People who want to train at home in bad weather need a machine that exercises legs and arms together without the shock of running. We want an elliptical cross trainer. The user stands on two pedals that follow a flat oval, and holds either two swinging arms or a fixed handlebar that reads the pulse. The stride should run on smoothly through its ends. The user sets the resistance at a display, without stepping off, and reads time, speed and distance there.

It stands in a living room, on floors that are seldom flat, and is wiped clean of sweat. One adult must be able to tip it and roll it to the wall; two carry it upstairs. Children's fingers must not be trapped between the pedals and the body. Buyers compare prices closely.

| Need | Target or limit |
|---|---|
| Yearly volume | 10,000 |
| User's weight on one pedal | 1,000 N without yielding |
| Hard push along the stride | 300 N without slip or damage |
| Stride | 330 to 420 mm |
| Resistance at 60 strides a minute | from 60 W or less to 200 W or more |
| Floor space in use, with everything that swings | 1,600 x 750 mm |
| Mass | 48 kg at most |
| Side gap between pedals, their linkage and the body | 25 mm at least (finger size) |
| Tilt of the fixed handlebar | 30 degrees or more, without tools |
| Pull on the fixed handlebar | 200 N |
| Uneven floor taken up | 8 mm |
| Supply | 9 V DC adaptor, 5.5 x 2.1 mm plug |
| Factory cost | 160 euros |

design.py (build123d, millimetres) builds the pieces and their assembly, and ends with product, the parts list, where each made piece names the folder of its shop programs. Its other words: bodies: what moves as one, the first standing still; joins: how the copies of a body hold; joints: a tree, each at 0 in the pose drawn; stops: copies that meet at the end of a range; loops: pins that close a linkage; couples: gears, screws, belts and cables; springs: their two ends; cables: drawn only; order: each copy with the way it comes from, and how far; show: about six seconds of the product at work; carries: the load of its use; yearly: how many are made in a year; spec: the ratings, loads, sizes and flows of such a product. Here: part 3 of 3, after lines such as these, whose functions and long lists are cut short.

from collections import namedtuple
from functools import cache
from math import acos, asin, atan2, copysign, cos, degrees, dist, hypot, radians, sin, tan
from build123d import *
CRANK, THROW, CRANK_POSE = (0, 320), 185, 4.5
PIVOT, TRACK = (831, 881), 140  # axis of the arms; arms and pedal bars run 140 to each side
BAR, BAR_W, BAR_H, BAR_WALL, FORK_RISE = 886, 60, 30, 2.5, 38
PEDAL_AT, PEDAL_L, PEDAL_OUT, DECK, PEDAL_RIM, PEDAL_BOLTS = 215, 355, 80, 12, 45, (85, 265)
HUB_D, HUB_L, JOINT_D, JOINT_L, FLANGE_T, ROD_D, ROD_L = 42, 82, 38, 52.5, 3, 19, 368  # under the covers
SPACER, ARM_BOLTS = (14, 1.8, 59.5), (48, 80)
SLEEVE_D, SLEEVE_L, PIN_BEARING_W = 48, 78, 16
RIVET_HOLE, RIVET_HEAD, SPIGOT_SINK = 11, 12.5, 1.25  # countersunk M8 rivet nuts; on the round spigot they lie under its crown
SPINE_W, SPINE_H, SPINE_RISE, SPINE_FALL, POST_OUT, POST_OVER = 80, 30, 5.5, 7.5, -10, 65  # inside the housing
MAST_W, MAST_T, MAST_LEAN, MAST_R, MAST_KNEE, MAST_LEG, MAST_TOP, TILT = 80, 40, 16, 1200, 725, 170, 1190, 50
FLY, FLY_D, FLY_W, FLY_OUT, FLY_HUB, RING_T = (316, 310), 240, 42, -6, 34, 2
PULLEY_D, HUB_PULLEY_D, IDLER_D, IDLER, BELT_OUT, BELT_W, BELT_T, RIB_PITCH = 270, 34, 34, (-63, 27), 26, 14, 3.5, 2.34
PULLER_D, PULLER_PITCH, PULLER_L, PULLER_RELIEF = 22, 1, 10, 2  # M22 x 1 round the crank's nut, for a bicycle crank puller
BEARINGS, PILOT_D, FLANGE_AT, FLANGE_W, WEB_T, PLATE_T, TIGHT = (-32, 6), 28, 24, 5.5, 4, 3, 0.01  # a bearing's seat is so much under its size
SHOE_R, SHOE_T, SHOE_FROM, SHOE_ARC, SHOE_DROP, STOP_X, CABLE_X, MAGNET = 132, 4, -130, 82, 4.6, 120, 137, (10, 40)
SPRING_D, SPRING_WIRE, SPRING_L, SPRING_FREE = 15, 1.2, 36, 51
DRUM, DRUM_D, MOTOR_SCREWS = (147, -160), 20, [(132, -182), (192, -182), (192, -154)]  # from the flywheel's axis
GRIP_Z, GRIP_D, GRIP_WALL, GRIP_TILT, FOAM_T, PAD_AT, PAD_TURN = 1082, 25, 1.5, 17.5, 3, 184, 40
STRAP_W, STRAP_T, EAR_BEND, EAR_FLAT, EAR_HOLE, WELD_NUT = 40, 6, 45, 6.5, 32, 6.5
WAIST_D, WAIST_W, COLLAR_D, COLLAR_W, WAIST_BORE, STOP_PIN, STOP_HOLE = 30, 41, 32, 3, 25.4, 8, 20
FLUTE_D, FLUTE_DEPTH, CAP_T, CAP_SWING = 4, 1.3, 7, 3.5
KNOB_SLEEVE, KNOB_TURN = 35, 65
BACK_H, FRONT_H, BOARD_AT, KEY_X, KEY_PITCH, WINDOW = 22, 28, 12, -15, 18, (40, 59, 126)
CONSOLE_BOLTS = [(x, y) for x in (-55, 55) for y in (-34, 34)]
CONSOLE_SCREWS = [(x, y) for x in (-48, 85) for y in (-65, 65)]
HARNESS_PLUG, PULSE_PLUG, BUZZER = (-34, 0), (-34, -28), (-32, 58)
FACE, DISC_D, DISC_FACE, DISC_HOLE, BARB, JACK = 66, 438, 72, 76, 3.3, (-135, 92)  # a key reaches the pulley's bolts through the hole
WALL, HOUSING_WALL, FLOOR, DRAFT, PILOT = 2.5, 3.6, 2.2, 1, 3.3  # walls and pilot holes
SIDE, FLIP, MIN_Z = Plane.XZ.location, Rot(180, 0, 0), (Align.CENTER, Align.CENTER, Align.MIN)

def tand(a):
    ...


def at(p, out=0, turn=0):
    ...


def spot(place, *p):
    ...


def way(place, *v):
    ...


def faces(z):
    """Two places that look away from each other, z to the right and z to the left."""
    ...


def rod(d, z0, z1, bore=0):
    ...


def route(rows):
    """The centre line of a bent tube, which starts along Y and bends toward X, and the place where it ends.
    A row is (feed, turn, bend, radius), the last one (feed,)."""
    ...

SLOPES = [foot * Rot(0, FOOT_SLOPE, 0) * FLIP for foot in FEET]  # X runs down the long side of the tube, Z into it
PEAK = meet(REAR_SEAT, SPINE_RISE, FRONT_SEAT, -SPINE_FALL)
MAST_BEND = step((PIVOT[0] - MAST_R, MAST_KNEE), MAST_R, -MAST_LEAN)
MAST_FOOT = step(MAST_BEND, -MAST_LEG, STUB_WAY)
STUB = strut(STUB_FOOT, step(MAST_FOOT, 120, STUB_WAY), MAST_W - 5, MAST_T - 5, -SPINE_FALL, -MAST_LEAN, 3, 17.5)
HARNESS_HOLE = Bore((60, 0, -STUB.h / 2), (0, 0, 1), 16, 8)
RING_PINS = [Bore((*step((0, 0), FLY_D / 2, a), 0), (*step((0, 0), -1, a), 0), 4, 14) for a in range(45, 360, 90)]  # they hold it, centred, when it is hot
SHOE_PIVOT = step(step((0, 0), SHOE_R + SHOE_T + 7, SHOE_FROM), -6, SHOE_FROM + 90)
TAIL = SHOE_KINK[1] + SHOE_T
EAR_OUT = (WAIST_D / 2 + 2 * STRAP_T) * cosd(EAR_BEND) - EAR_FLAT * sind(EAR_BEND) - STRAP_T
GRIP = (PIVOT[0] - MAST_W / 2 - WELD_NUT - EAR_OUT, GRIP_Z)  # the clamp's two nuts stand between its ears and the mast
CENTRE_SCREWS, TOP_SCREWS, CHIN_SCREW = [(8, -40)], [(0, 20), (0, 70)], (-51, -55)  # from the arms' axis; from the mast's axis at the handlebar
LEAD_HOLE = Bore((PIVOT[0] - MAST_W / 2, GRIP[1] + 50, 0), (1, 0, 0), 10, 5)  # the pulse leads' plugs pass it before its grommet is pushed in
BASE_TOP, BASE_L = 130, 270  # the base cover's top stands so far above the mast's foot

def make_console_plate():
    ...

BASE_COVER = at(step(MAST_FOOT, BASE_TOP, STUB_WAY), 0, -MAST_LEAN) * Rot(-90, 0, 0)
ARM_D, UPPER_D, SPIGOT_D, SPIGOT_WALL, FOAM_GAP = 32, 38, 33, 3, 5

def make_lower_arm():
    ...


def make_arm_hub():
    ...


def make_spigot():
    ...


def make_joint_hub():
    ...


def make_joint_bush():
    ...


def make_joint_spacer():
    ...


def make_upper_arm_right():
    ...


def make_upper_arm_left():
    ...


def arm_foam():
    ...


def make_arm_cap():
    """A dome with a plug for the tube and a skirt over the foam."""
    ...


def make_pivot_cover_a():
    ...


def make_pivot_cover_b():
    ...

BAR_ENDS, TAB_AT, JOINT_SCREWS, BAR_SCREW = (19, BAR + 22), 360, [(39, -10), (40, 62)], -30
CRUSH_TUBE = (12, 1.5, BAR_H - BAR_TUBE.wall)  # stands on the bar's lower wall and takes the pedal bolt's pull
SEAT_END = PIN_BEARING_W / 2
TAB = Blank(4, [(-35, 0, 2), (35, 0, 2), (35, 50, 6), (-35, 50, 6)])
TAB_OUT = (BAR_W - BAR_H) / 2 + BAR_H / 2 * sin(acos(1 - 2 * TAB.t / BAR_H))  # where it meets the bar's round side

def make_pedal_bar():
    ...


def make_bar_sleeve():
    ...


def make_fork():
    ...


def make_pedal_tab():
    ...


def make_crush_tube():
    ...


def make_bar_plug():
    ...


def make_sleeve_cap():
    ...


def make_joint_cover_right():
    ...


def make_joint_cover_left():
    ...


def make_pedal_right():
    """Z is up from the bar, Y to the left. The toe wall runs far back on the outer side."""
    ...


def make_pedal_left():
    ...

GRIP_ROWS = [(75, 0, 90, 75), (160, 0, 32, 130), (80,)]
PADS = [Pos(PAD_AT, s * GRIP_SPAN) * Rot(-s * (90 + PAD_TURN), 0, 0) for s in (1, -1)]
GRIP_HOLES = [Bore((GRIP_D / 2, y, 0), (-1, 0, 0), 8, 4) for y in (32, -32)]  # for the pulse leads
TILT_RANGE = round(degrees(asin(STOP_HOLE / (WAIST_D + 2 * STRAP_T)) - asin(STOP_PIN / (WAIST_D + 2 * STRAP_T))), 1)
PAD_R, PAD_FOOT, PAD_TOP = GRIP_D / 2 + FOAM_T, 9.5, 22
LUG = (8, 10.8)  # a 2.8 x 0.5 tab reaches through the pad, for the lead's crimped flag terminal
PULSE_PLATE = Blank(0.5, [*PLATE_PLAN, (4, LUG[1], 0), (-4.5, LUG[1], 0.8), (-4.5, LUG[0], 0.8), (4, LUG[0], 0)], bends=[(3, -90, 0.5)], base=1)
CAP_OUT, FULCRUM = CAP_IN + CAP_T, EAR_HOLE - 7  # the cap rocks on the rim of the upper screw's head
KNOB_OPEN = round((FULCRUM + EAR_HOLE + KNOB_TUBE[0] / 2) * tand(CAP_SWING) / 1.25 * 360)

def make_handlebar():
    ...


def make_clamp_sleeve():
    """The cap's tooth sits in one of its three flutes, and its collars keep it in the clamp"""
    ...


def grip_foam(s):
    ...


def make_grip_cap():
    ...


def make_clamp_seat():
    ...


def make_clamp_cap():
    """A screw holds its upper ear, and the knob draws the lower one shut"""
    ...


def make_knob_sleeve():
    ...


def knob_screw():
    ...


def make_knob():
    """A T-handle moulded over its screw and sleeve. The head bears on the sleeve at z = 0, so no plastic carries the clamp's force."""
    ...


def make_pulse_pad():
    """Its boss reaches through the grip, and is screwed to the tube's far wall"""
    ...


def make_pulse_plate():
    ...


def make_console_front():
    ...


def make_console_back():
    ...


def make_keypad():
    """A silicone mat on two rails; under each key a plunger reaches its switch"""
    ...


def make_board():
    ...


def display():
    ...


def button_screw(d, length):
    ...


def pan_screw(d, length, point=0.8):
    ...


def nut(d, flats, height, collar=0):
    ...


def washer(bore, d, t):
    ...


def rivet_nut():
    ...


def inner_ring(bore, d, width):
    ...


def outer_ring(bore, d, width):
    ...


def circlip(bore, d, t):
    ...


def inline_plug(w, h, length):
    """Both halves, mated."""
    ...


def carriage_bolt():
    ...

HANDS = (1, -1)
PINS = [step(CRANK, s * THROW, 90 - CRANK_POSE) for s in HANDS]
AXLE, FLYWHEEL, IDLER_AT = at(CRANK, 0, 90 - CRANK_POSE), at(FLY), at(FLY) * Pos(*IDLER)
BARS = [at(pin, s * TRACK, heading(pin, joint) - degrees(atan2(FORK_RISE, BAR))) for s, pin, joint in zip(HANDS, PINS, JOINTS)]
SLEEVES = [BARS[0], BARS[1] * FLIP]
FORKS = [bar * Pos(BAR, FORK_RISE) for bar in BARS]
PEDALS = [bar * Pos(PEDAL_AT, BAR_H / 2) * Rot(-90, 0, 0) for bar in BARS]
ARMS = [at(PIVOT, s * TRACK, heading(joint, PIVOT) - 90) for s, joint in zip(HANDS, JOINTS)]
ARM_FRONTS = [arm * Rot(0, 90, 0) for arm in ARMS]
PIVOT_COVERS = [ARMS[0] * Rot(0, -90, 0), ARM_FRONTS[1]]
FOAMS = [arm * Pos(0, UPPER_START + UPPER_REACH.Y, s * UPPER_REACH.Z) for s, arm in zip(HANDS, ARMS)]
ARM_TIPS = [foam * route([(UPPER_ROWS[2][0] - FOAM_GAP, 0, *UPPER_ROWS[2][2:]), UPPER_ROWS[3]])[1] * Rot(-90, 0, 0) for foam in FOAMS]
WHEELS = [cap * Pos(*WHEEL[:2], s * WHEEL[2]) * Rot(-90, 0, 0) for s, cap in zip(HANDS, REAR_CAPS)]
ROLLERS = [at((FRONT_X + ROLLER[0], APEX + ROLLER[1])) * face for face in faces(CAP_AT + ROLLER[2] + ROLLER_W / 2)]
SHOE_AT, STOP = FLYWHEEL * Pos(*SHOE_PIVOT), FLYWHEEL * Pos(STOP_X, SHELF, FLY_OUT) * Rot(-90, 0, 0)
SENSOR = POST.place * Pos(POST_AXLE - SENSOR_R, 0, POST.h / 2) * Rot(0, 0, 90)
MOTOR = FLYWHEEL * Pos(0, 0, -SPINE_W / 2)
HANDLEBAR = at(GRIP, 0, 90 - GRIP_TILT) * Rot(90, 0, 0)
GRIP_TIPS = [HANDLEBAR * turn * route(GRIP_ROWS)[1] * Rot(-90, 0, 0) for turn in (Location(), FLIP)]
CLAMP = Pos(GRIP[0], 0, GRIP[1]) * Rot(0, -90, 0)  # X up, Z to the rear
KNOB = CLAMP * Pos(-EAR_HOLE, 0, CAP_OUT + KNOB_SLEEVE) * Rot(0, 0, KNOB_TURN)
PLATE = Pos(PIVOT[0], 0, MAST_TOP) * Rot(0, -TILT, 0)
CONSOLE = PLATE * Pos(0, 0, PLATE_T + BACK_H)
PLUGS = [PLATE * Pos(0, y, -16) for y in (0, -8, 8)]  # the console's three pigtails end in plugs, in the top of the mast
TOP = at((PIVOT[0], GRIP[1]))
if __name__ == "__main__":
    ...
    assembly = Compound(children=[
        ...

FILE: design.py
        *[TOP * Pos(*p) * face * pan_screw(4.2, 9.5) for face in faces(MAST_T / 2 + FLOOR) for p in TOP_SCREWS],  # Top cover screw
        TOP * Pos(*CHIN_SCREW, FLOOR) * pan_screw(4.2, 16),  # Chin screw-1
        *[arm * make_lower_arm() for arm in ARMS],  # Lower arm
        *[arm * make_arm_hub() for arm in ARMS],  # Arm hub
        *[arm * make_spigot() for arm in ARMS],  # Spigot
        *[fork * make_joint_hub() for fork in FORKS],  # Joint hub
        *[fork * face * make_joint_bush() for fork in FORKS for face in faces(JOINT_L / 2)],  # Joint bush
        ARMS[0] * make_upper_arm_right(),  # Upper arm right-1
        ARMS[1] * make_upper_arm_left(),  # Upper arm left-1
        *[front * Pos(0, y, SPIGOT_D / 2 - SPIGOT_SINK) * rivet_nut() for front in ARM_FRONTS for y in ARM_BOLTS],  # Spigot rivet nut

        *[front * Pos(0, y, UPPER_D / 2) * button_screw(8, 16) for front in ARM_FRONTS for y in ARM_BOLTS],  # Arm bolt
        *[place * arm_foam() for place in FOAMS],  # Arm foam
        *[tip * make_arm_cap() for tip in ARM_TIPS],  # Arm cap
        *[place * make_pivot_cover_a() for place in PIVOT_COVERS],  # Pivot cover A
        *[place * make_pivot_cover_b() for place in PIVOT_COVERS],  # Pivot cover B
        *[place * face * pan_screw(4, 8, 0) for place in PIVOT_COVERS for face in faces(HUB_D / 2 + FLOOR)],  # Pivot cover screw

        *[bar * make_pedal_bar() for bar in BARS],  # Pedal bar
        *[place * make_bar_sleeve() for place in SLEEVES],  # Bar sleeve
        *[fork * make_fork() for fork in FORKS],  # Fork
        *[bar * Pos(TAB_AT, BAR_H / 2 - TAB.t, s * TAB_OUT) * Rot(-90, 0, 90 + 90 * s) * make_pedal_tab() for s, bar in zip(HANDS, BARS)],  # Pedal tab
        *[bar * Pos(BAR_ENDS[1], 0) * Rot(0, 90, 0) * make_bar_plug() for bar in BARS],  # Bar plug
        *[place * Pos(0, 0, -SEAT_END) * outer_ring(17, 40, PIN_BEARING_W) for place in SLEEVES],  # Pin bearing
        *[place * Pos(0, 0, -SEAT_END) * inner_ring(17, 40, PIN_BEARING_W) for place in SLEEVES],  # Pin bearing ring
        *[place * Pos(0, 0, SEAT_END + 0.05) * circlip(35, 42.5, 1.75) for place in SLEEVES],  # Sleeve circlip
        *[place * Pos(0, 0, SEAT_END) * washer(8.4, 21, 2) for place in SLEEVES],  # Pin washer
        *[place * Pos(0, 0, SEAT_END + 2) * button_screw(8, 20) for place in SLEEVES],  # Pin bolt
        *[place * Pos(0, 0, SLEEVE_L / 2) * make_sleeve_cap() for place in SLEEVES],  # Sleeve cap
        *[fork * make_joint_spacer() for fork in FORKS],  # Joint spacer
        *[fork * Pos(0, 0, BAR_W / 2 + PLATE_T) * washer(10.5, 20, 2) for fork in FORKS],  # Joint washer
        *[fork * Pos(0, 0, BAR_W / 2 + PLATE_T + 2) * button_screw(10, 80) for fork in FORKS],  # Joint bolt
        *[fork * FLIP * Pos(0, 0, BAR_W / 2 + PLATE_T) * nut(10, 16, 8.4, 3) for fork in FORKS],  # Joint nut
        *[bar * Pos(BAR, 0) * make_joint_cover_right() for bar in BARS],  # Joint cover right
        *[bar * Pos(BAR, 0) * make_joint_cover_left() for bar in BARS],  # Joint cover left
        *[bar * Pos(BAR + x, y, FLOOR) * pan_screw(4.2, 16) for bar in BARS for x, y in JOINT_SCREWS],  # Joint cover screw
        *[bar * Pos(BAR + BAR_SCREW, 0) * face * pan_screw(4, 8, 0) for bar in BARS for face in faces(BAR_W / 2 + FLOOR)],  # Bar screw

        *[pedal * Pos(x, 0, -CRUSH_TUBE[2] / 2) * make_crush_tube() for pedal in PEDALS for x in PEDAL_BOLTS],  # Crush tube
        PEDALS[0] * make_pedal_right(),  # Pedal right-1
        PEDALS[1] * make_pedal_left(),  # Pedal left-1
        *[pedal * Pos(x, 0, DECK) * carriage_bolt() for pedal in PEDALS for x in PEDAL_BOLTS],  # Pedal bolt
        *[pedal * Pos(x, 0, -BAR_H) * FLIP * washer(8.4, 16, 1.6) for pedal in PEDALS for x in PEDAL_BOLTS],  # Pedal washer
        *[pedal * Pos(x, 0, -BAR_H - 1.6) * FLIP * nut(8, 13, 6.8, 2.4) for pedal in PEDALS for x in PEDAL_BOLTS],  # Pedal nut
        HANDLEBAR * make_handlebar(),  # Handlebar-1
        at(GRIP) * make_clamp_sleeve(),  # Clamp sleeve-1
        CLAMP * rod(STOP_PIN, -22.5, 12.5, 5),  # Stop pin-1
        HANDLEBAR * grip_foam(1),  # Grip foam right-1
        HANDLEBAR * grip_foam(-1),  # Grip foam left-1
        *[tip * make_grip_cap() for tip in GRIP_TIPS],  # Grip cap
        *[HANDLEBAR * pad * make_pulse_pad() for pad in PADS],  # Pulse pad
        *[HANDLEBAR * pad * Pos(0, 0, PAD_TOP - PULSE_PLATE.t) * Rot(0, 0, a) * make_pulse_plate() for pad in PADS for a in (0, 180)],  # Pulse plate
        *[HANDLEBAR * pad * FLIP * Pos(0, 0, GRIP_D / 2) * pan_screw(3.5, 13) for pad in PADS],  # Pad screw
        CLAMP * Pos(0, 0, -EAR_OUT) * make_clamp_seat(),  # Clamp seat-1
        CLAMP * Rot(90, 0, 0) * make_clamp_cap(),  # Clamp cap-1
        *[CLAMP * Pos(s * EAR_HOLE, 0, -EAR_OUT) * FLIP * nut(8, 14, WELD_NUT) for s in HANDS],  # Weld nut
        CLAMP * Pos(EAR_HOLE, 0, CAP_OUT) * button_screw(8, 25),  # Clamp screw-1
        KNOB * Pos(0, 0, -KNOB_SLEEVE / 2) * make_knob_sleeve(),  # Knob sleeve-1
        KNOB * make_knob(),  # Knob-1
        KNOB * knob_screw(),  # Knob screw-1
        PLATE * make_console_plate(),  # Console plate-1
        PLUGS[0] * inline_plug(26, 8, 24),  # Harness plug-1
        *[place * inline_plug(7, 4, 20) for place in PLUGS[1:]],  # Pulse plug
        CONSOLE * FLIP * make_console_back(),  # Console back-1
        CONSOLE * make_console_front(),  # Console front-1
        CONSOLE * make_keypad(),  # Keypad-1
        CONSOLE * Pos(0, 0, BOARD_AT) * make_board(),  # Board-1
        CONSOLE * display(),  # Display-1
        *[CONSOLE * Pos(*p, BOARD_AT - FLOOR) * FLIP * pan_screw(4.2, 13) for p in CONSOLE_SCREWS],  # Console screw
        *[PLATE * Pos(*p, PLATE_T) * FLIP * rod(6, -8, 0, 5) for p in CONSOLE_BOLTS],  # Console insert
        *[PLATE * Pos(*p) * FLIP * pan_screw(5, 12, 0) for p in CONSOLE_BOLTS],  # Console bolt
    ])


# ---- The product
STEEL, STRONG = "mild steel S235", "structural steel S355"
COAT, LIGHT, GREY, BLACK, ZINC = "#c9ccd0 paint", "#e6e7e9 plastic", "#a9adb3 plastic", "#26272a plastic", "zinc steel"
MADE = [
    (STEEL, COAT, "Rear spine, Front spine, Foot plate, Post, Post brace, Mast stub, Stub brace, Bearing housing, Rear saddle, Front saddle, Flywheel bracket, "
                  "Brake stand, Stabiliser, Mast, Cross tube, Console plate, Clamp sleeve, Lower arm, Arm hub, Spigot, Joint hub, "
                  "Upper arm right, Upper arm left, Pedal bar, Bar sleeve, Fork, Pedal tab, Handlebar"),
    (STRONG, "blackened steel", "Axle flange, Crank arm, Crank hub, Cross arm, Crank pin"), ("steel C45", "blackened steel", "Crank axle, Flywheel axle"),  # the crank axle is quenched and tempered, to yield at 430 MPa
    (STRONG, COAT, "Clamp seat"), ("aluminium 6061-T6", "aluminium", "Clamp cap"),
    (STEEL, "blackened steel", "Idler axle"), (STEEL, ZINC, "Brake shoe, Shoe tube, Hub spacer, Joint spacer, Crush tube, Knob sleeve"),
    ("steel C45", ZINC, "Shoe axle, Pivot rod"),
    ("cast iron", "dark grey paint", "Flywheel"), ("aluminium 6063-T6", "aluminium", "Brake ring"),
    ("spring steel", "blackened steel", "Brake spring"), ("stainless steel 304", "stainless steel", "Pulse plate"),
    ("HIPS", LIGHT, "Housing right, Housing left"),
    ("ABS", LIGHT, "Crank disc, Console front"),
    ("ABS", GREY, "Disc cap, Base cover, Centre cover right, Centre cover left, Top cover right, Top cover left, Pivot cover A, Pivot cover B, "
                  "Joint cover right, Joint cover left, Console back"),
    ("ABS", BLACK, "Pulse pad"),
    ("PP", GREY, "Rear cap right, Rear cap left, Front cap right, Front cap left"), ("TPE", GREY, "Arm cap, Grip cap, Sleeve cap, Bar plug"),
    ("PP", BLACK, "Pedal right, Pedal left, Roller, Levelling foot, Knob"),
    ("PA6-GF30", BLACK, "Pulley, Idler, Thumbwheel"), ("PA6", BLACK, "Pivot bush, Joint bush"),
    ("silicone", GREY, "Keypad"), ("FR4", "green", "Board")]
STANDARD = {  # the ISO 7380 screws have a thread-locking patch
    "ISO7380 M8x20": "Saddle bolt, Rod bolt, Pin bolt", "ISO7380 M8x16": "Mast bolt, Arm bolt", "ISO7380 M8x25": "Clamp screw",
    "ISO7380 M6x16": "Shoe bolt", "ISO7380 M6x12": "Idler screw, Pulley bolt", "ISO7380 M10x80": "Joint bolt", "ISO4017 M6x55": "Stop bolt",
    "ISO4017 M8x65": "Knob screw", "ISO4017 M8x40": "Foot stud", "ISO7045 M5x12": "Motor screw, Console bolt", "TAPPING 4.2x25": "Disc screw", "TAPPING 3.5x13": "Pad screw",
    "TAPPING 4.2x16": "Roller screw, Cross arm screw, Cap screw, Seam screw, Joint cover screw, Chin screw",
    "TAPPING 4.2x13": "Sensor screw, Console screw",
    "TAPPING 4.2x9.5": "Centre cover screw, Top cover screw", "ISO7045 M4x8": "Housing screw, Pivot cover screw, Bar screw",
    "ISO7089 M8": "Mast washer, Pedal washer", "ISO7089 M10": "Joint washer, Slot washer", "ISO7089 M6": "Idler washer",
    "ISO4032 M10": "Idler nut", "ISO4032 M10x1.25": "Flywheel nut", "ISO4035 M10x1.25": "Hub nut", "ISO4035 M8x1": "Socket nut",
    "ISO7040 M6": "Stop nut, Adjuster nut", "ISO7040 M8": "Pedal nut", "ISO7040 M10": "Joint nut", "INSERT M5x8": "Console insert",
    "INSERT M8x10": "Wheel insert",
    "BEARING 6000": "Hub bearing, Hub bearing ring, Idler bearing, Idler bearing ring", "BEARING 6900": "Pulley-end bearing, Pulley-end bearing ring",
    "MAGNET 15x5": "Speed magnet", "JACK 5.5x2.1": "Power socket"}


def unit(name, material=STEEL, finish=ZINC, threads=(), **more):
    return {"bought": name, "material": material, "finish": finish, **({"threads": list(threads)} if threads else {}), **more}


def thread(male, d, pitch, a, b):
    return {"male": male, "d": d, "pitch": pitch, "from": a, "to": b}


MOTOR_NAME = "resistance gear motor 9 V 2 W with worm, cable drum and potentiometer"
UNITS = {
    **dict.fromkeys(["Rivet nut", "Stub rivet nut", "Spigot rivet nut"], unit("countersunk rivet nut M8", threads=[thread(False, 8, 1.25, (0, 0, 0), (0, 0, -14))])),
    "Weld nut": unit("weld nut DIN 929 M8", finish=COAT, threads=[thread(False, 8, 1.25, (0, 0, 0), (0, 0, WELD_NUT))]),
    "Stop pin": unit("spring pin ISO 8752 8x35", "spring steel", "blackened steel"),
    "Stop sleeve nut": unit("coupling nut DIN 6334 M6", threads=[thread(False, 6, 1, (0, 0, 0), (0, 0, 18))]),
    "Pedal bolt": unit("carriage bolt DIN 603 M8x55", threads=[thread(True, 8, 1.25, (0, 0, -30), (0, 0, -55))]),
    "Adjuster bolt": unit("chain adjuster eye bolt M6 for a 10 mm axle", threads=[thread(True, 6, 1, (14, 0, 3), (55, 0, 3))]),
    "Adjuster cap": unit("chain adjuster end cap M6"),
    "Roller washer": unit("washer 4.3x16x1"), "Pin washer": unit("washer 8.4x21x2"), "Rod washer": unit("washer 8.5x36x3"),
    "Pulley washer": unit("washer ISO 7093 6.4x18x1.6"), "Pulley sleeve": unit("knurled compression limiter 6.4x10x4"), "Pivot washer": unit("washer 19.5x38x1"),
    **dict.fromkeys(["Crank bearing", "Crank bearing ring"], unit("ball bearing 6004-2Z C3 20x42x12", "bearing steel 100Cr6", "steel")),
    "Crank nut": unit("serrated flange nut M10x1.25 for cotterless cranks, 14 across flats", threads=[thread(False, 10, 1.25, (0, 0, 0), (0, 0, 10))]),
    **dict.fromkeys(["Pin bearing", "Pin bearing ring"], unit("self-aligning ball bearing 2203-2RS 17x40x16", "bearing steel 100Cr6", "steel")),
    "Ring pin": unit("spring pin ISO 8752 4x12", "spring steel", "blackened steel"),
    "Harness plug": unit("in-line connector JST SM, 9 ways", "PA6", BLACK, grams=3), "Pulse plug": unit("in-line connector JST RCY, 2 ways", "PA6", BLACK, grams=1),
    "Thrust washer": unit("wave washer 19.5x38x0.5, 2 high when free", "spring steel", "blackened steel"),
    "Axle wave washer": unit("wave washer 20x26x0.4, 2 high when free", "spring steel", "blackened steel"),
    "Hub shim": unit("shim washer 10x13.5x1"),
    "Axle circlip": unit("circlip DIN 471 20x1.2", "spring steel", "blackened steel", flexible=True),
    "Sleeve circlip": unit("circlip DIN 472 40x1.75", "spring steel", "blackened steel", flexible=True),
    "Rubber foot": unit("screw-on rubber foot 30", "rubber", "black rubber"),
    **{f"{where} grommet": unit(f"cable grommet for a {hole.d} mm hole", "rubber", "black rubber")
       for where, hole in (("Stub", HARNESS_HOLE), ("Mast", LEAD_HOLE), ("Handlebar", GRIP_HOLES[0]))},
    "Cable clip": unit("self-adhesive cable clip 18x10", "PA6", BLACK),
    "Belt": unit("ribbed belt 460 J6", "rubber", "black rubber"),
    "Brake magnet": unit("ferrite arc magnet 25x40x10", "ferrite", "dark grey paint", grams=48),
    "Gear motor": unit(MOTOR_NAME, "ABS", BLACK, [thread(False, 5, 0.8, (*p, 0), (*p, 10)) for p in MOTOR_SCREWS], grams=170),
    "Motor drum": unit(MOTOR_NAME, "acetal (POM)", LIGHT, grams=6),
    "Reed switch": unit("reed switch in a screw-on case, 10 W", "ABS", BLACK, grams=6),
    "Display": unit("segment LCD module 134x67 with HT1621 driver, 5 V", "glass", "#9fb0a3 plastic", grams=70),
    "Arm foam": unit("NBR foam grip 3 thick for a 38 mm tube", "foam", "#55585d rubber"),
    "Grip foam right": unit("NBR foam grip 3 thick for a 25 mm tube", "foam", "#55585d rubber"),
    "Grip foam left": unit("NBR foam grip 3 thick for a 25 mm tube", "foam", "#55585d rubber")}
UP, DOWN, AHEAD, BEHIND = (0, 0, 1), (0, 0, -1), (1, 0, 0), (-1, 0, 0)
RIGHT, LEFT = (0, -1, 0), (0, 1, 0)
SIDES = [(1, "right", RIGHT, LEFT), (2, "left", LEFT, RIGHT)]


def copies(names, n=1, each=1):
    """The n-th set of so many copies of each name."""
    return [f"{name}-{(n - 1) * each + k + 1}" for name in names.split(", ") for k in range(each)]


def joined(how, base, names):
    return [[name, base, how] for name in names]


def put(names, come=None, travel=40, **more):
    return {"put": names if isinstance(names, list) else [names], **({"from": come, "travel": travel} if come else {}), **more}


def one_by_one(names, come, travel=40, n=1, each=1):
    return [put(copies(name, n, each), come, travel) for name in names.split(", ")]


def group(name, steps, come=None, travel=40, **more):
    return [{"group": name, "steps": steps}, put("@" + name, come, travel, **more)]


def z_of(place, length=1):
    return way(place, 0, 0, length)


def side_bodies(n, hand):
    return {
        f"{hand} bar": copies(f"Pedal bar, Bar sleeve, Fork, Pedal tab, Bar plug, Pin bearing, Sleeve circlip, Sleeve cap, Joint spacer, Joint washer, "
                              f"Joint bolt, Joint nut, Joint cover right, Joint cover left", n) + [f"Pedal {hand}-1"]
        + copies("Joint cover screw, Bar screw, Crush tube, Pedal bolt, Pedal washer, Pedal nut", n, 2),
        f"{hand} arm": copies("Lower arm, Arm hub, Spigot, Joint hub, Arm foam, Arm cap, Pivot cover A, Pivot cover B", n) + [f"Upper arm {hand}-1"]
        + copies("Joint bush, Spigot rivet nut, Arm bolt, Pivot cover screw", n, 2) + copies("Pivot bush", n + 1, 2),
        f"{hand} roller": [f"Roller-{n}"], f"{hand} thumbwheel": copies("Thumbwheel, Wheel insert", n), f"{hand} foot": copies("Levelling foot, Foot stud", n)}


def side_joins(n, hand):
    return [*joined("weld", f"Crank arm-{n}", copies("Cross arm", n, 2) + copies("Crank hub, Crank pin", n)),
            *joined("weld", f"Arm hub-{n}", copies("Lower arm, Spigot", n)), [f"Joint hub-{n}", f"Lower arm-{n}", "weld"],
            *joined("weld", f"Pedal bar-{n}", copies("Bar sleeve, Fork, Pedal tab", n)), [f"Bar plug-{n}", f"Pedal bar-{n}", "press"],
            *joined("press", f"Bar sleeve-{n}", copies("Pin bearing, Sleeve cap", n)), [f"Disc cap-{n}", f"Crank disc-{n}", "snap"],
            *joined("press", f"Arm hub-{n}", copies("Pivot bush", n + 1, 2)), *joined("press", f"Joint hub-{n}", copies("Joint bush", n, 2)),
            *joined("press", f"Upper arm {hand}-1", copies("Arm foam, Arm cap", n)),
            *joined("press", "Handlebar-1", [f"Grip foam {hand}-1", *copies("Grip cap, Handlebar grommet", n)]), *joined("glue", f"Pulse pad-{n}", copies("Pulse plate", n, 2)),
            *joined("crimp", f"Stabiliser-{n}", copies("Rivet nut", n, 2)), *joined("crimp", f"Spigot-{n}", copies("Spigot rivet nut", n, 2)),
            [f"Wheel insert-{n}", f"Thumbwheel-{n}", "press"],  # set with heat
            [f"Levelling foot-{n}", f"Foot stud-{n}", "overmould"], [f"Crank hub-{n}", "Crank axle-1", "press"],  # the nut draws it onto its taper
            [f"Flywheel bracket-{n}", "Rear spine-1", "weld"], [f"Pivot bush-{n}", "Cross tube-1", "press"],
            [f"Crank bearing-{n}", "Bearing housing-1", "press"]]


def frame_steps():
    return [put("Rear spine-1"), put("Front spine-1", AHEAD), put("Rear saddle-1", BEHIND), put("Front saddle-1", AHEAD), put(copies("Foot plate", 1, 2), UP),
            put("Post-1", UP), put("Bearing housing-1", RIGHT, 60), put("Post brace-1", BEHIND), put("Mast stub-1", UP), put("Stub brace-1", (-0.5, 0, 1)),
            put("Flywheel bracket-1", RIGHT), put(["Flywheel bracket-2", "Brake stand-1"], LEFT),
            *[put(copies("Stub rivet nut", n, 4), out) for n, _, out, _ in SIDES]]


def drive_steps():
    """Each crank bearing is pressed in by its outer ring. While the axle goes in, a tube through the empty left seat backs the right inner ring."""
    axle = [put("Crank axle-1"), put("Axle flange-1", RIGHT, 60)]
    pulley = [put("Pulley-1"), put("Speed magnet-1", LEFT), put(copies("Pulley sleeve", 1, 4), RIGHT)]
    shoe = [put("Brake shoe-1"), put("Shoe tube-1", BEHIND), put(copies("Brake magnet", 1, 6), UP), put("Shoe axle-1", RIGHT, 90)]
    wheel = [put("Flywheel-1"), put("Brake ring-1", LEFT, 50), *[put(f"Ring pin-{k}", way(FLYWHEEL, *b.at[:2], 0)) for k, b in enumerate(RING_PINS, 1)],
             put(copies("Hub bearing, Hub bearing ring"), LEFT), put("Hub spacer-1", RIGHT, 70),
             put(copies("Pulley-end bearing, Pulley-end bearing ring"), RIGHT), put("Flywheel axle-1", RIGHT, 120),
             *[s for n, _, out, _ in SIDES for s in one_by_one("Hub shim, Hub nut", out, n=n)]]
    idler = [put(copies("Idler bearing, Idler bearing ring")), put("Idler-1", RIGHT),  # it is moulded on
             put("Idler axle-1", RIGHT), *one_by_one("Idler washer, Idler screw", LEFT)]
    return [*one_by_one("Reed switch, Sensor screw", RIGHT), put("Stub grommet-1", LEFT), put(copies("Cable clip", 1, 3), UP, 15), put("Cable clip-4", RIGHT),
            put(copies("Crank bearing, Crank bearing ring", 2), RIGHT), *group("axle", axle, RIGHT, 130),
            put(copies("Crank bearing, Crank bearing ring"), LEFT, 60), *one_by_one("Axle wave washer, Axle circlip", LEFT, 45),
            *group("pulley", pulley, RIGHT, 60), *one_by_one("Pulley washer, Pulley bolt", RIGHT, each=4),
            put("Stop bolt-1", path=[(0, 0, -57), (0, -80, 0)]), *one_by_one("Stop sleeve nut, Brake spring", UP, 60),
            put(copies("Gear motor, Motor drum"), RIGHT, 100), put(copies("Motor screw", 1, 3), LEFT),
            *group("shoe", shoe, UP, 300), put("Shoe bolt-1", RIGHT), put("Shoe bolt-2", LEFT), put("Stop nut-1", UP),
            *group("idler", idler, path=[(0, 20, 0), (0, 0, 80)]), put("Adjuster bolt-3", RIGHT), *one_by_one("Slot washer, Idler nut", RIGHT),
            *[put(name, path=[(0, 0, -drop), (0, -30, 0)]) for name, drop in (("Adjuster cap-3", 33), ("Adjuster nut-3", 24))], *group("flywheel", wheel, UP, 250),
            put("Belt-1", in_place="threaded"),  # endless: it is looped over the hub before the flywheel drops in
            *[s for n, _, out, _ in SIDES
              for s in (put(f"Adjuster bolt-{n}", out), *one_by_one("Adjuster cap, Adjuster nut", AHEAD, n=n), put(f"Flywheel nut-{n}", out))],
            *group("left housing", [put("Housing left-1"), put("Power socket-1", LEFT), put("Socket nut-1", RIGHT)], LEFT, 100),
            put(copies("Housing screw", 2, 3), LEFT), put("Housing right-1", RIGHT, 100),
            put(copies("Housing screw", 1, 3) + copies("Seam screw", 1, 6), RIGHT, 80)]


def crank_steps(n, hand, out, inward):
    crank = [put(f"Crank arm-{n}"), put(f"Crank hub-{n}", out), put(copies("Cross arm", n, 2), out), put(f"Crank pin-{n}", out), put(f"Crank disc-{n}", out, 110),
             put(copies("Disc screw, Cross arm screw", n, 2), inward)]
    return [*group(f"{hand} crank", crank, out), *one_by_one("Crank nut, Disc cap", out, n=n)]


def stabiliser_steps():
    rear, front = ([put(f"Stabiliser-{n}"), put(copies("Rivet nut", n, 2), z_of(SLOPES[n - 1], -1))] for n in (1, 2))
    for n, hand, out, inward in SIDES:
        rear += [put(f"Rear cap {hand}-1", out), *group(f"{hand} thumbwheel", [put(f"Thumbwheel-{n}"), put(f"Wheel insert-{n}", UP)], out),
                 *group(f"{hand} foot", [put(f"Foot stud-{n}"), put(f"Levelling foot-{n}", DOWN)], DOWN, 50),  # it is moulded on
                 put(f"Cap screw-{n}", DOWN)]
        front += [*group(f"{hand} front cap", [put(f"Front cap {hand}-1"), *one_by_one("Roller, Roller washer, Roller screw", inward, 70, n)], out),
                  put(f"Rubber foot-{n}", DOWN), put(f"Cap screw-{n + 2}", DOWN)]
    return [s for n, steps in ((1, rear), (2, front))
            for s in (*group(f"stabiliser {n}", steps, DOWN, 70),
                      *[put(f"Saddle bolt-{2 * n - k}", path=[z_of(SLOPES[n - 1], -21), way(SLOPES[n - 1], 0, 60 * s, 0)]) for k, s in ((1, 1), (0, -1))])]


def mast_steps():
    mast = [put("Mast-1"), put("Cross tube-1", RIGHT, 130), put("Console plate-1", UP), *group("seat", [put("Clamp seat-1"), put(copies("Weld nut", 1, 2), AHEAD)], BEHIND),
            put("Mast grommet-1", BEHIND), put("Pivot bush-1", RIGHT), put("Pivot bush-2", LEFT), put("Base cover-1", z_of(BASE_COVER, -1), 150)]
    lifted = {"Base cover-1": way(BASE_COVER, -5.6, 0, 165)}
    return [*group("mast", mast, z_of(BASE_COVER), 260),
            *[put(copies(name, n, 4), out, 20, aside=lifted) for n, _, out, _ in SIDES for name in ("Mast washer", "Mast bolt")],
            *[s for n, hand, out, _ in SIDES for s in (put(f"Centre cover {hand}-1", out, 110), put(f"Centre cover screw-{n}", out))],
            put("Pivot rod-1", RIGHT, 300)]

def stride_steps(n, hand, out, inward):
    arm, bar, up = ARMS[n - 1], BARS[n - 1], z_of(PEDALS[n - 1])
    down = z_of(PEDALS[n - 1], -1)
    lower = [put(f"Arm hub-{n}"), put(f"Lower arm-{n}", DOWN), put(f"Spigot-{n}", UP), put(f"Joint hub-{n}", DOWN),
             put([f"Pivot bush-{2 * n + 1}", f"Joint bush-{2 * n - 1}"], RIGHT), put([f"Pivot bush-{2 * n + 2}", f"Joint bush-{2 * n}"], LEFT),
             put(f"Joint spacer-{n}", out, 70), put(copies("Spigot rivet nut", n, 2), way(arm, 1, 0, 0))]
    rail = [put(f"Pedal bar-{n}"), put(f"Bar sleeve-{n}", way(bar, -1, 0, 0)), put(f"Fork-{n}", down, 80), put(f"Pedal tab-{n}", out),
            put(f"Bar plug-{n}", way(bar, 1, 0, 0)), put(copies("Pin bearing, Pin bearing ring", n), out, 60), put(f"Sleeve circlip-{n}", out)]
    linkage = [*group(f"{hand} lower arm", lower), *group(f"{hand} pedal bar", rail, down, 80), *one_by_one("Joint washer, Joint bolt", RIGHT, 90, n),
               put(f"Joint nut-{n}", LEFT), put(f"Joint cover right-{n}", RIGHT, 60), put(f"Joint cover left-{n}", LEFT, 60),
               put(copies("Joint cover screw", n, 2) + [f"Bar screw-{2 * n - 1}"], RIGHT, 60), put(f"Bar screw-{2 * n}", LEFT)]
    upper = [put(f"Upper arm {hand}-1"), put(f"Arm foam-{n}", along=f"Upper arm {hand}-1"), put(f"Arm cap-{n}", z_of(ARM_TIPS[n - 1]))]
    cover = PIVOT_COVERS[n - 1]
    washers = [f"Pivot washer-{2 * n - 1}", f"Thrust washer-{n}", f"Pivot washer-{2 * n}"]
    return [*[put(name, out, 100) for name in washers], *group(f"{hand} linkage", linkage, out, 110),
            *one_by_one("Rod washer, Rod bolt, Pin washer, Pin bolt, Sleeve cap", out, 60, n),
            put(copies("Crush tube", n, 2), up), put(f"Pedal {hand}-1", up), put(copies("Pedal bolt", n, 2), up, 70),
            *one_by_one("Pedal washer, Pedal nut", down, 20, n, 2),
            *group(f"{hand} upper arm", upper, way(arm, 0, 1, 0), 90), put(copies("Arm bolt", n, 2), way(arm, 1, 0, 0)),
            put(f"Pivot cover A-{n}", z_of(cover)), put(f"Pivot cover B-{n}", z_of(cover, -1)),
            put(f"Pivot cover screw-{2 * n - 1}", z_of(cover)), put(f"Pivot cover screw-{2 * n}", z_of(cover, -1))]

def cockpit_steps():
    bar = [put("Handlebar-1"), put("Clamp sleeve-1", along="Handlebar-1"),  # slid on and welded before the tube is bent
           put("Stop pin-1", AHEAD), put(copies("Handlebar grommet", 1, 2), way(HANDLEBAR, 1, 0, 0))]
    for n, hand, _, _ in SIDES:
        pad = HANDLEBAR * PADS[n - 1]
        bar += [put(f"Grip foam {hand}-1", along="Handlebar-1"), put(f"Grip cap-{n}", z_of(GRIP_TIPS[n - 1])), put(f"Pulse pad-{n}", z_of(pad)),
                put(copies("Pulse plate", n, 2), z_of(pad)), put(f"Pad screw-{n}", z_of(pad, -1))]
    back = z_of(CONSOLE, -1)
    console = [put("Console front-1"), put("Keypad-1", back), *group("board", [put("Board-1"), put("Display-1", z_of(CONSOLE))], back),
               *group("back", [put("Console back-1"), put(copies("Console insert", 1, 4), back)], back), put(copies("Console screw", 1, 4), back, 50)]
    return [*group("handlebar", bar, BEHIND), *one_by_one("Clamp cap, Clamp screw", BEHIND),
            *group("knob", [put("Knob screw-1"), put("Knob sleeve-1", AHEAD, 70), put("Knob-1", BEHIND)], BEHIND),  # it is moulded on
            *[s for n, hand, out, _ in SIDES for s in (put(f"Top cover {hand}-1", path=[Vector(out) * 25, z_of(CONSOLE, -45), Vector(out) * 8, (120, 0, 0)]),
                                                       put(copies("Top cover screw", n, 2), out, 20))],
            put("Chin screw-1", RIGHT), put(["Harness plug-1", *copies("Pulse plug", 1, 2)], z_of(CONSOLE)),  # joined in the open, then tucked into the mast
            *group("console", console, z_of(CONSOLE), 60), put(copies("Console bolt", 1, 4), back, 20)]


def joint(name, on, p, out=0, **more):
    return {"name": name, "type": "hinge", "on": on, "moves": name, "at": spot(at(p, out)), "axis": LEFT, **more}


def lead(d, *points, on_bar=0):
    """Its first points move with the handlebar."""
    points = [Vector(p) for p in points]
    ways = [(b - a).normalized() for a, b in zip(points[:1] + points, points[1:] + points[-1:])]
    return {"d": d, "finish": "black rubber", "through": [["handlebar" if k < on_bar else "frame", tuple(p), tuple(ways[k])] for k, p in enumerate(points)]}


def pigtail(header, plug, x=0):
    """From the board, out through the window, and through its plug."""
    return [spot(CONSOLE, header[0], header[1] + x, BOARD_AT - 7), spot(CONSOLE, -24, header[1] / 2 + x, -10), *[spot(plug, x, 0, z) for z in (18, 9, -9, -18)]]


def harness(y):
    """From the board down the mast, behind the cross tube, and out through the side of the stub."""
    inside = [(PIVOT[0] + 15, GRIP[1] + 45), (PIVOT[0] - 10, GRIP[1] - 30), (PIVOT[0] - 29, PIVOT[1] + 40), (PIVOT[0] - 29, PIVOT[1] - 40), (PIVOT[0] - 16, MAST_KNEE - 100), MAST_BEND, MAST_FOOT]
    return [*pigtail(HARNESS_PLUG, PLUGS[0], y), *[spot(at(p, y)) for p in inside], *[spot(STUB.place, up, y, z) for up, z in ((85, 0), (60, -9), (60, -23))]]


def along_spine(y, *xs):
    return [(x, y, PEAK[1] + SPINE_H / 2 + 7 - (x - PEAK[0]) * tand(SPINE_FALL if x > PEAK[0] else -SPINE_RISE)) for x in xs]


def pulse_leads(s, pad, plug):
    """Each hand's lead is drawn into the bar by its bare end, so that its plug passes only the hole in the mast."""
    inside, lug = route(GRIP_ROWS[:1] + [(40,)])[0], sum(LUG) / 2
    bar = [(p.X, s * p.Y, 0) for p in (inside @ t for t in (1, 0.8, 0.65, 0.5, 0.35, 0.2))] + [(5, s * 32, 0), (17, s * 32, 0)]
    into_mast = [(GRIP[0] + 7, -22.3 * s, GRIP[1] + 38), *[(LEAD_HOLE.at[0] + x, -1.5 * s, LEAD_HOLE.at[1]) for x in (-6, 8)], (PIVOT[0] + 15, -6 * s, GRIP[1] + 60)]
    under_pad = [(-2.8, -lug, 16), (-12, -5, 17.3), (-20, 0, 15), (-20, 0, 6)]
    return [lead(2.4, *[spot(HANDLEBAR * pad, *p) for p in under_pad], *[spot(HANDLEBAR, *p) for p in bar], *into_mast,
                 *pigtail((PULSE_PLUG[0], PULSE_PLUG[1] - 2 * s), plug)[::-1], on_bar=len(under_pad + bar)),
            lead(1.2, *[spot(HANDLEBAR * pad, *p) for p in ((2.8, lug, 16), (-6, 7, 17), (-17, 2, 17.5), (-20, 0, 13))], on_bar=4)]


LEADS = [lead(4, *harness(0), spot(MOTOR, 280, -172, 10), spot(MOTOR, 199, -167, 13)),
         lead(3, *harness(4), *along_spine(24, 640, 570, 480, 400, 360, 200), *along_spine(-8, 60), *[spot(SENSOR, 0, y, 5) for y in (100, 75, 6)]),
         lead(3, *harness(-4), *along_spine(32, 640, 570, 480, 400, 360, 200, 60, -80), spot(at(JACK, 28 - FACE)), spot(at(JACK, 13 - FACE))),
         *[cable for hand in zip(HANDS, PADS, PLUGS[1:]) for cable in pulse_leads(*hand)]]
DRUM_TURN = round(SHOE_DROP * (CABLE_X - SHOE_PIVOT[0]) / (DRUM_D / 2))
product = {
    "name": "Elliptical cross trainer",
    "yearly": 10000,
    "pieces": {**{name: {"folder": name.lower().replace(" ", "_"), "material": material, "finish": finish}
                  for material, finish, names in MADE for name in names.split(", ")},
               **{name: {"bought": bought} for bought, names in STANDARD.items() for name in names.split(", ")}, **UNITS},
    "bodies": {
        "frame": ["Rear spine-1"],
        "crank": copies("Crank axle, Axle flange, Pulley, Speed magnet, Axle wave washer, Axle circlip") + copies("Pulley sleeve, Pulley washer, Pulley bolt, Cross arm", 1, 4)
        + copies("Crank bearing ring, Crank arm, Crank pin, Crank hub, Crank nut, Crank disc, Disc cap, Pin bearing ring, Pin washer, Pin bolt", 1, 2)
        + copies("Disc screw, Cross arm screw", 1, 4),
        "flywheel": copies("Flywheel, Brake ring, Hub bearing, Pulley-end bearing") + copies("Ring pin", 1, 4), "idler": copies("Idler, Idler bearing"),
        "shoe": copies("Brake shoe, Shoe tube") + copies("Brake magnet", 1, 6), "drum": ["Motor drum-1"], "base cover": ["Base cover-1"],
        "handlebar": copies("Handlebar, Clamp sleeve, Stop pin, Grip foam right, Grip foam left")
        + copies("Grip cap, Handlebar grommet, Pulse pad, Pad screw", 1, 2) + copies("Pulse plate", 1, 4), "knob": copies("Knob, Knob screw, Knob sleeve"),
        "clamp cap": ["Clamp cap-1"],
        **side_bodies(1, "right"), **side_bodies(2, "left")},
    "joins": [  # welds are MIG; the weld nuts are first projection-welded to the seat
        *joined("weld", "Rear spine-1", copies("Front spine, Rear saddle, Foot plate, Post brace")),
        *joined("weld", "Post-1", copies("Foot plate, Post brace, Bearing housing")),
        *joined("weld", "Front spine-1", ["Foot plate-2", *copies("Front saddle, Stub brace, Brake stand")]),
        *joined("weld", "Mast stub-1", ["Foot plate-2", "Stub brace-1"]), *joined("crimp", "Mast stub-1", copies("Stub rivet nut", 1, 8)),
        *joined("weld", "Mast-1", copies("Cross tube, Console plate, Clamp seat") + copies("Weld nut", 1, 2)),
        *joined("weld", "Clamp seat-1", copies("Weld nut", 1, 2)), ["Clamp sleeve-1", "Handlebar-1", "weld"], ["Stop pin-1", "Handlebar-1", "press"],
        ["Axle flange-1", "Crank axle-1", "weld"], ["Shoe tube-1", "Brake shoe-1", "weld"],
        ["Crank bearing ring-2", "Crank axle-1", "press"], *joined("press", "Pulley-1", copies("Pulley sleeve", 1, 4)),
        ["Speed magnet-1", "Pulley-1", "glue"], *joined("press", "Flywheel-1", ["Brake ring-1", *copies("Ring pin", 1, 4)]),
        *joined("glue", "Brake shoe-1", copies("Brake magnet", 1, 6)), *joined("press", "Flywheel-1", copies("Hub bearing, Pulley-end bearing")),
        ["Idler-1", "Idler bearing-1", "overmould"], *[["Knob-1", insert, "overmould"] for insert in copies("Knob screw, Knob sleeve")],
        ["Display-1", "Board-1", "solder"], *joined("press", "Console back-1", copies("Console insert", 1, 4)),  # set with heat
        *[[f"Cable clip-{k}", base, "glue"] for k, base in enumerate(("Front spine-1", "Front spine-1", "Rear spine-1", "Post-1"), 1)],
        ["Stub grommet-1", "Mast stub-1", "press"], ["Mast grommet-1", "Mast-1", "press"],  # grommets hold by their lips
        *side_joins(1, "right"), *side_joins(2, "left")],
    "joints": [
        joint("crank", "frame", CRANK), joint("flywheel", "frame", FLY), joint("idler", "frame", spot(IDLER_AT)[::2], BELT_OUT),
        *[joint(f"{hand} bar", "crank", PINS[n - 1], HANDS[n - 1] * TRACK) for n, hand, _, _ in SIDES],
        *[joint(f"{hand} arm", "frame", PIVOT, HANDS[n - 1] * TRACK) for n, hand, _, _ in SIDES],
        *[joint(f"{hand} roller", "frame", spot(ROLLERS[n - 1])[::2], -ROLLERS[n - 1].position.Y) for n, hand, _, _ in SIDES],
        *[joint(f"{hand} thumbwheel", "frame", spot(WHEELS[n - 1])[::2], -WHEELS[n - 1].position.Y, axis=UP) for n, hand, _, _ in SIDES],
        *[joint(f"{hand} foot", "frame", spot(WHEELS[n - 1])[::2], -WHEELS[n - 1].position.Y, axis=DOWN, type="slide", range=[0, 18], comes_out=True)
          for n, hand, _, _ in SIDES],
        joint("drum", "frame", spot(MOTOR, *DRUM)[::2], FLY_OUT, axis=RIGHT, range=[0, DRUM_TURN], holds_by=["Motor drum-1", "Gear motor-1"]),
        # the base cover rests on the housing; it slides on round the mast's curve, 165 in all, to bare the bolts
        joint("base cover", "frame", MAST_FOOT, type="slide", axis=z_of(BASE_COVER), range=[0, MAST_LEG - BASE_TOP], lifts_off=True, holds_by="hand"),
        joint("knob", "frame", spot(KNOB)[::2], type="screw", axis=BEHIND, pitch=1.25, range=[0, 10 * 360], comes_out=True),
        joint("clamp cap", "frame", spot(CLAMP, FULCRUM, 0, CAP_OUT)[::2], range=[0, CAP_SWING], after={"knob": KNOB_OPEN}, holds_by=["Knob sleeve-1", "Clamp cap-1"]),
        joint("handlebar", "frame", GRIP, range=[-TILT_RANGE, TILT_RANGE], after={"knob": KNOB_OPEN, "clamp cap": CAP_SWING},
              holds_by=["Clamp cap-1", "Clamp sleeve-1"]),
        joint("shoe", "frame", spot(SHOE_AT)[::2], range=[0, SHOE_DROP])],
    "loops": [{"between": [f"{hand} bar", f"{hand} arm"], "at": spot(FORKS[n - 1]), "axis": LEFT} for n, hand, _, _ in SIDES],
    "couples": [{"follows": "flywheel", "drive": "crank", "between": ["Flywheel-1", "Pulley-1"], "belt": "Belt-1"},
                {"follows": "idler", "drive": "crank", "between": ["Idler-1", "Pulley-1"], "belt": "Belt-1", "crossed": True},  # on the belt's back
                {"follows": "shoe", "drive": "drum", "ratio": SHOE_DROP / DRUM_TURN, "cable": True},
                *[{"follows": f"{hand} foot", "drive": f"{hand} thumbwheel", "ratio": 1.25 / 360, "between": copies("Foot stud, Wheel insert", n)} for n, hand, _, _ in SIDES]],
    "stops": [{"joint": "shoe", "at": 0, "between": ["Brake shoe-1", "Stop nut-1"]},
              {"joint": "shoe", "at": SHOE_DROP, "between": ["Brake shoe-1", "Stop sleeve nut-1"]},
              *[{"joint": "handlebar", "at": s * TILT_RANGE, "between": ["Stop pin-1", "Clamp seat-1"]} for s in HANDS]],
    "springs": [{"copy": "Brake spring-1", "from": ["frame", spot(STOP)], "to": ["shoe", spot(STOP, 0, 0, SPRING_L)]}],
    # the brake's cable winds onto the drum and ends in a nipple on the shoe; the three leads to the drive have several cores, and plugs at the mast's foot
    "cables": [{"d": 1.5, "finish": "stainless steel", "through": [["drum", spot(FLYWHEEL, CABLE_X, DRUM[1], FLY_OUT), UP],
                                                                   ["shoe", spot(FLYWHEEL, CABLE_X, TAIL + SHOE_T, FLY_OUT), UP]]}, *LEADS],
    "order": [*frame_steps(), *drive_steps(), *[s for side in SIDES for s in crank_steps(*side)], *stabiliser_steps(), *mast_steps(),
              *[s for side in SIDES for s in stride_steps(*side)], *cockpit_steps()],
    "show": [{"move": {"drum": DRUM_TURN}, "seconds": 0.5}, {"move": {"crank": 1080}, "seconds": 5.5, "steady": True}],
    "carries": [{"on": ["Pedal right-1"], "newtons": 1000}],
    "spec": {"size": [1240, 670, 1630], "grams": 52000, "volts": 9, "watts": 5,
             "mates": [[hub, f"M{PULLER_D}x{PULLER_PITCH}"] for hub in copies("Crank hub", 1, 2)],
             "loads": [{"joint": "crank", "newton_metres": 60}, {"on": "Handlebar-1", "newtons": 200, "way": BEHIND},
                       {"on": "Upper arm right-1", "newtons": 150, "way": BEHIND, "at": spot(ARM_TIPS[0], 0, 0, -100)}]},
}
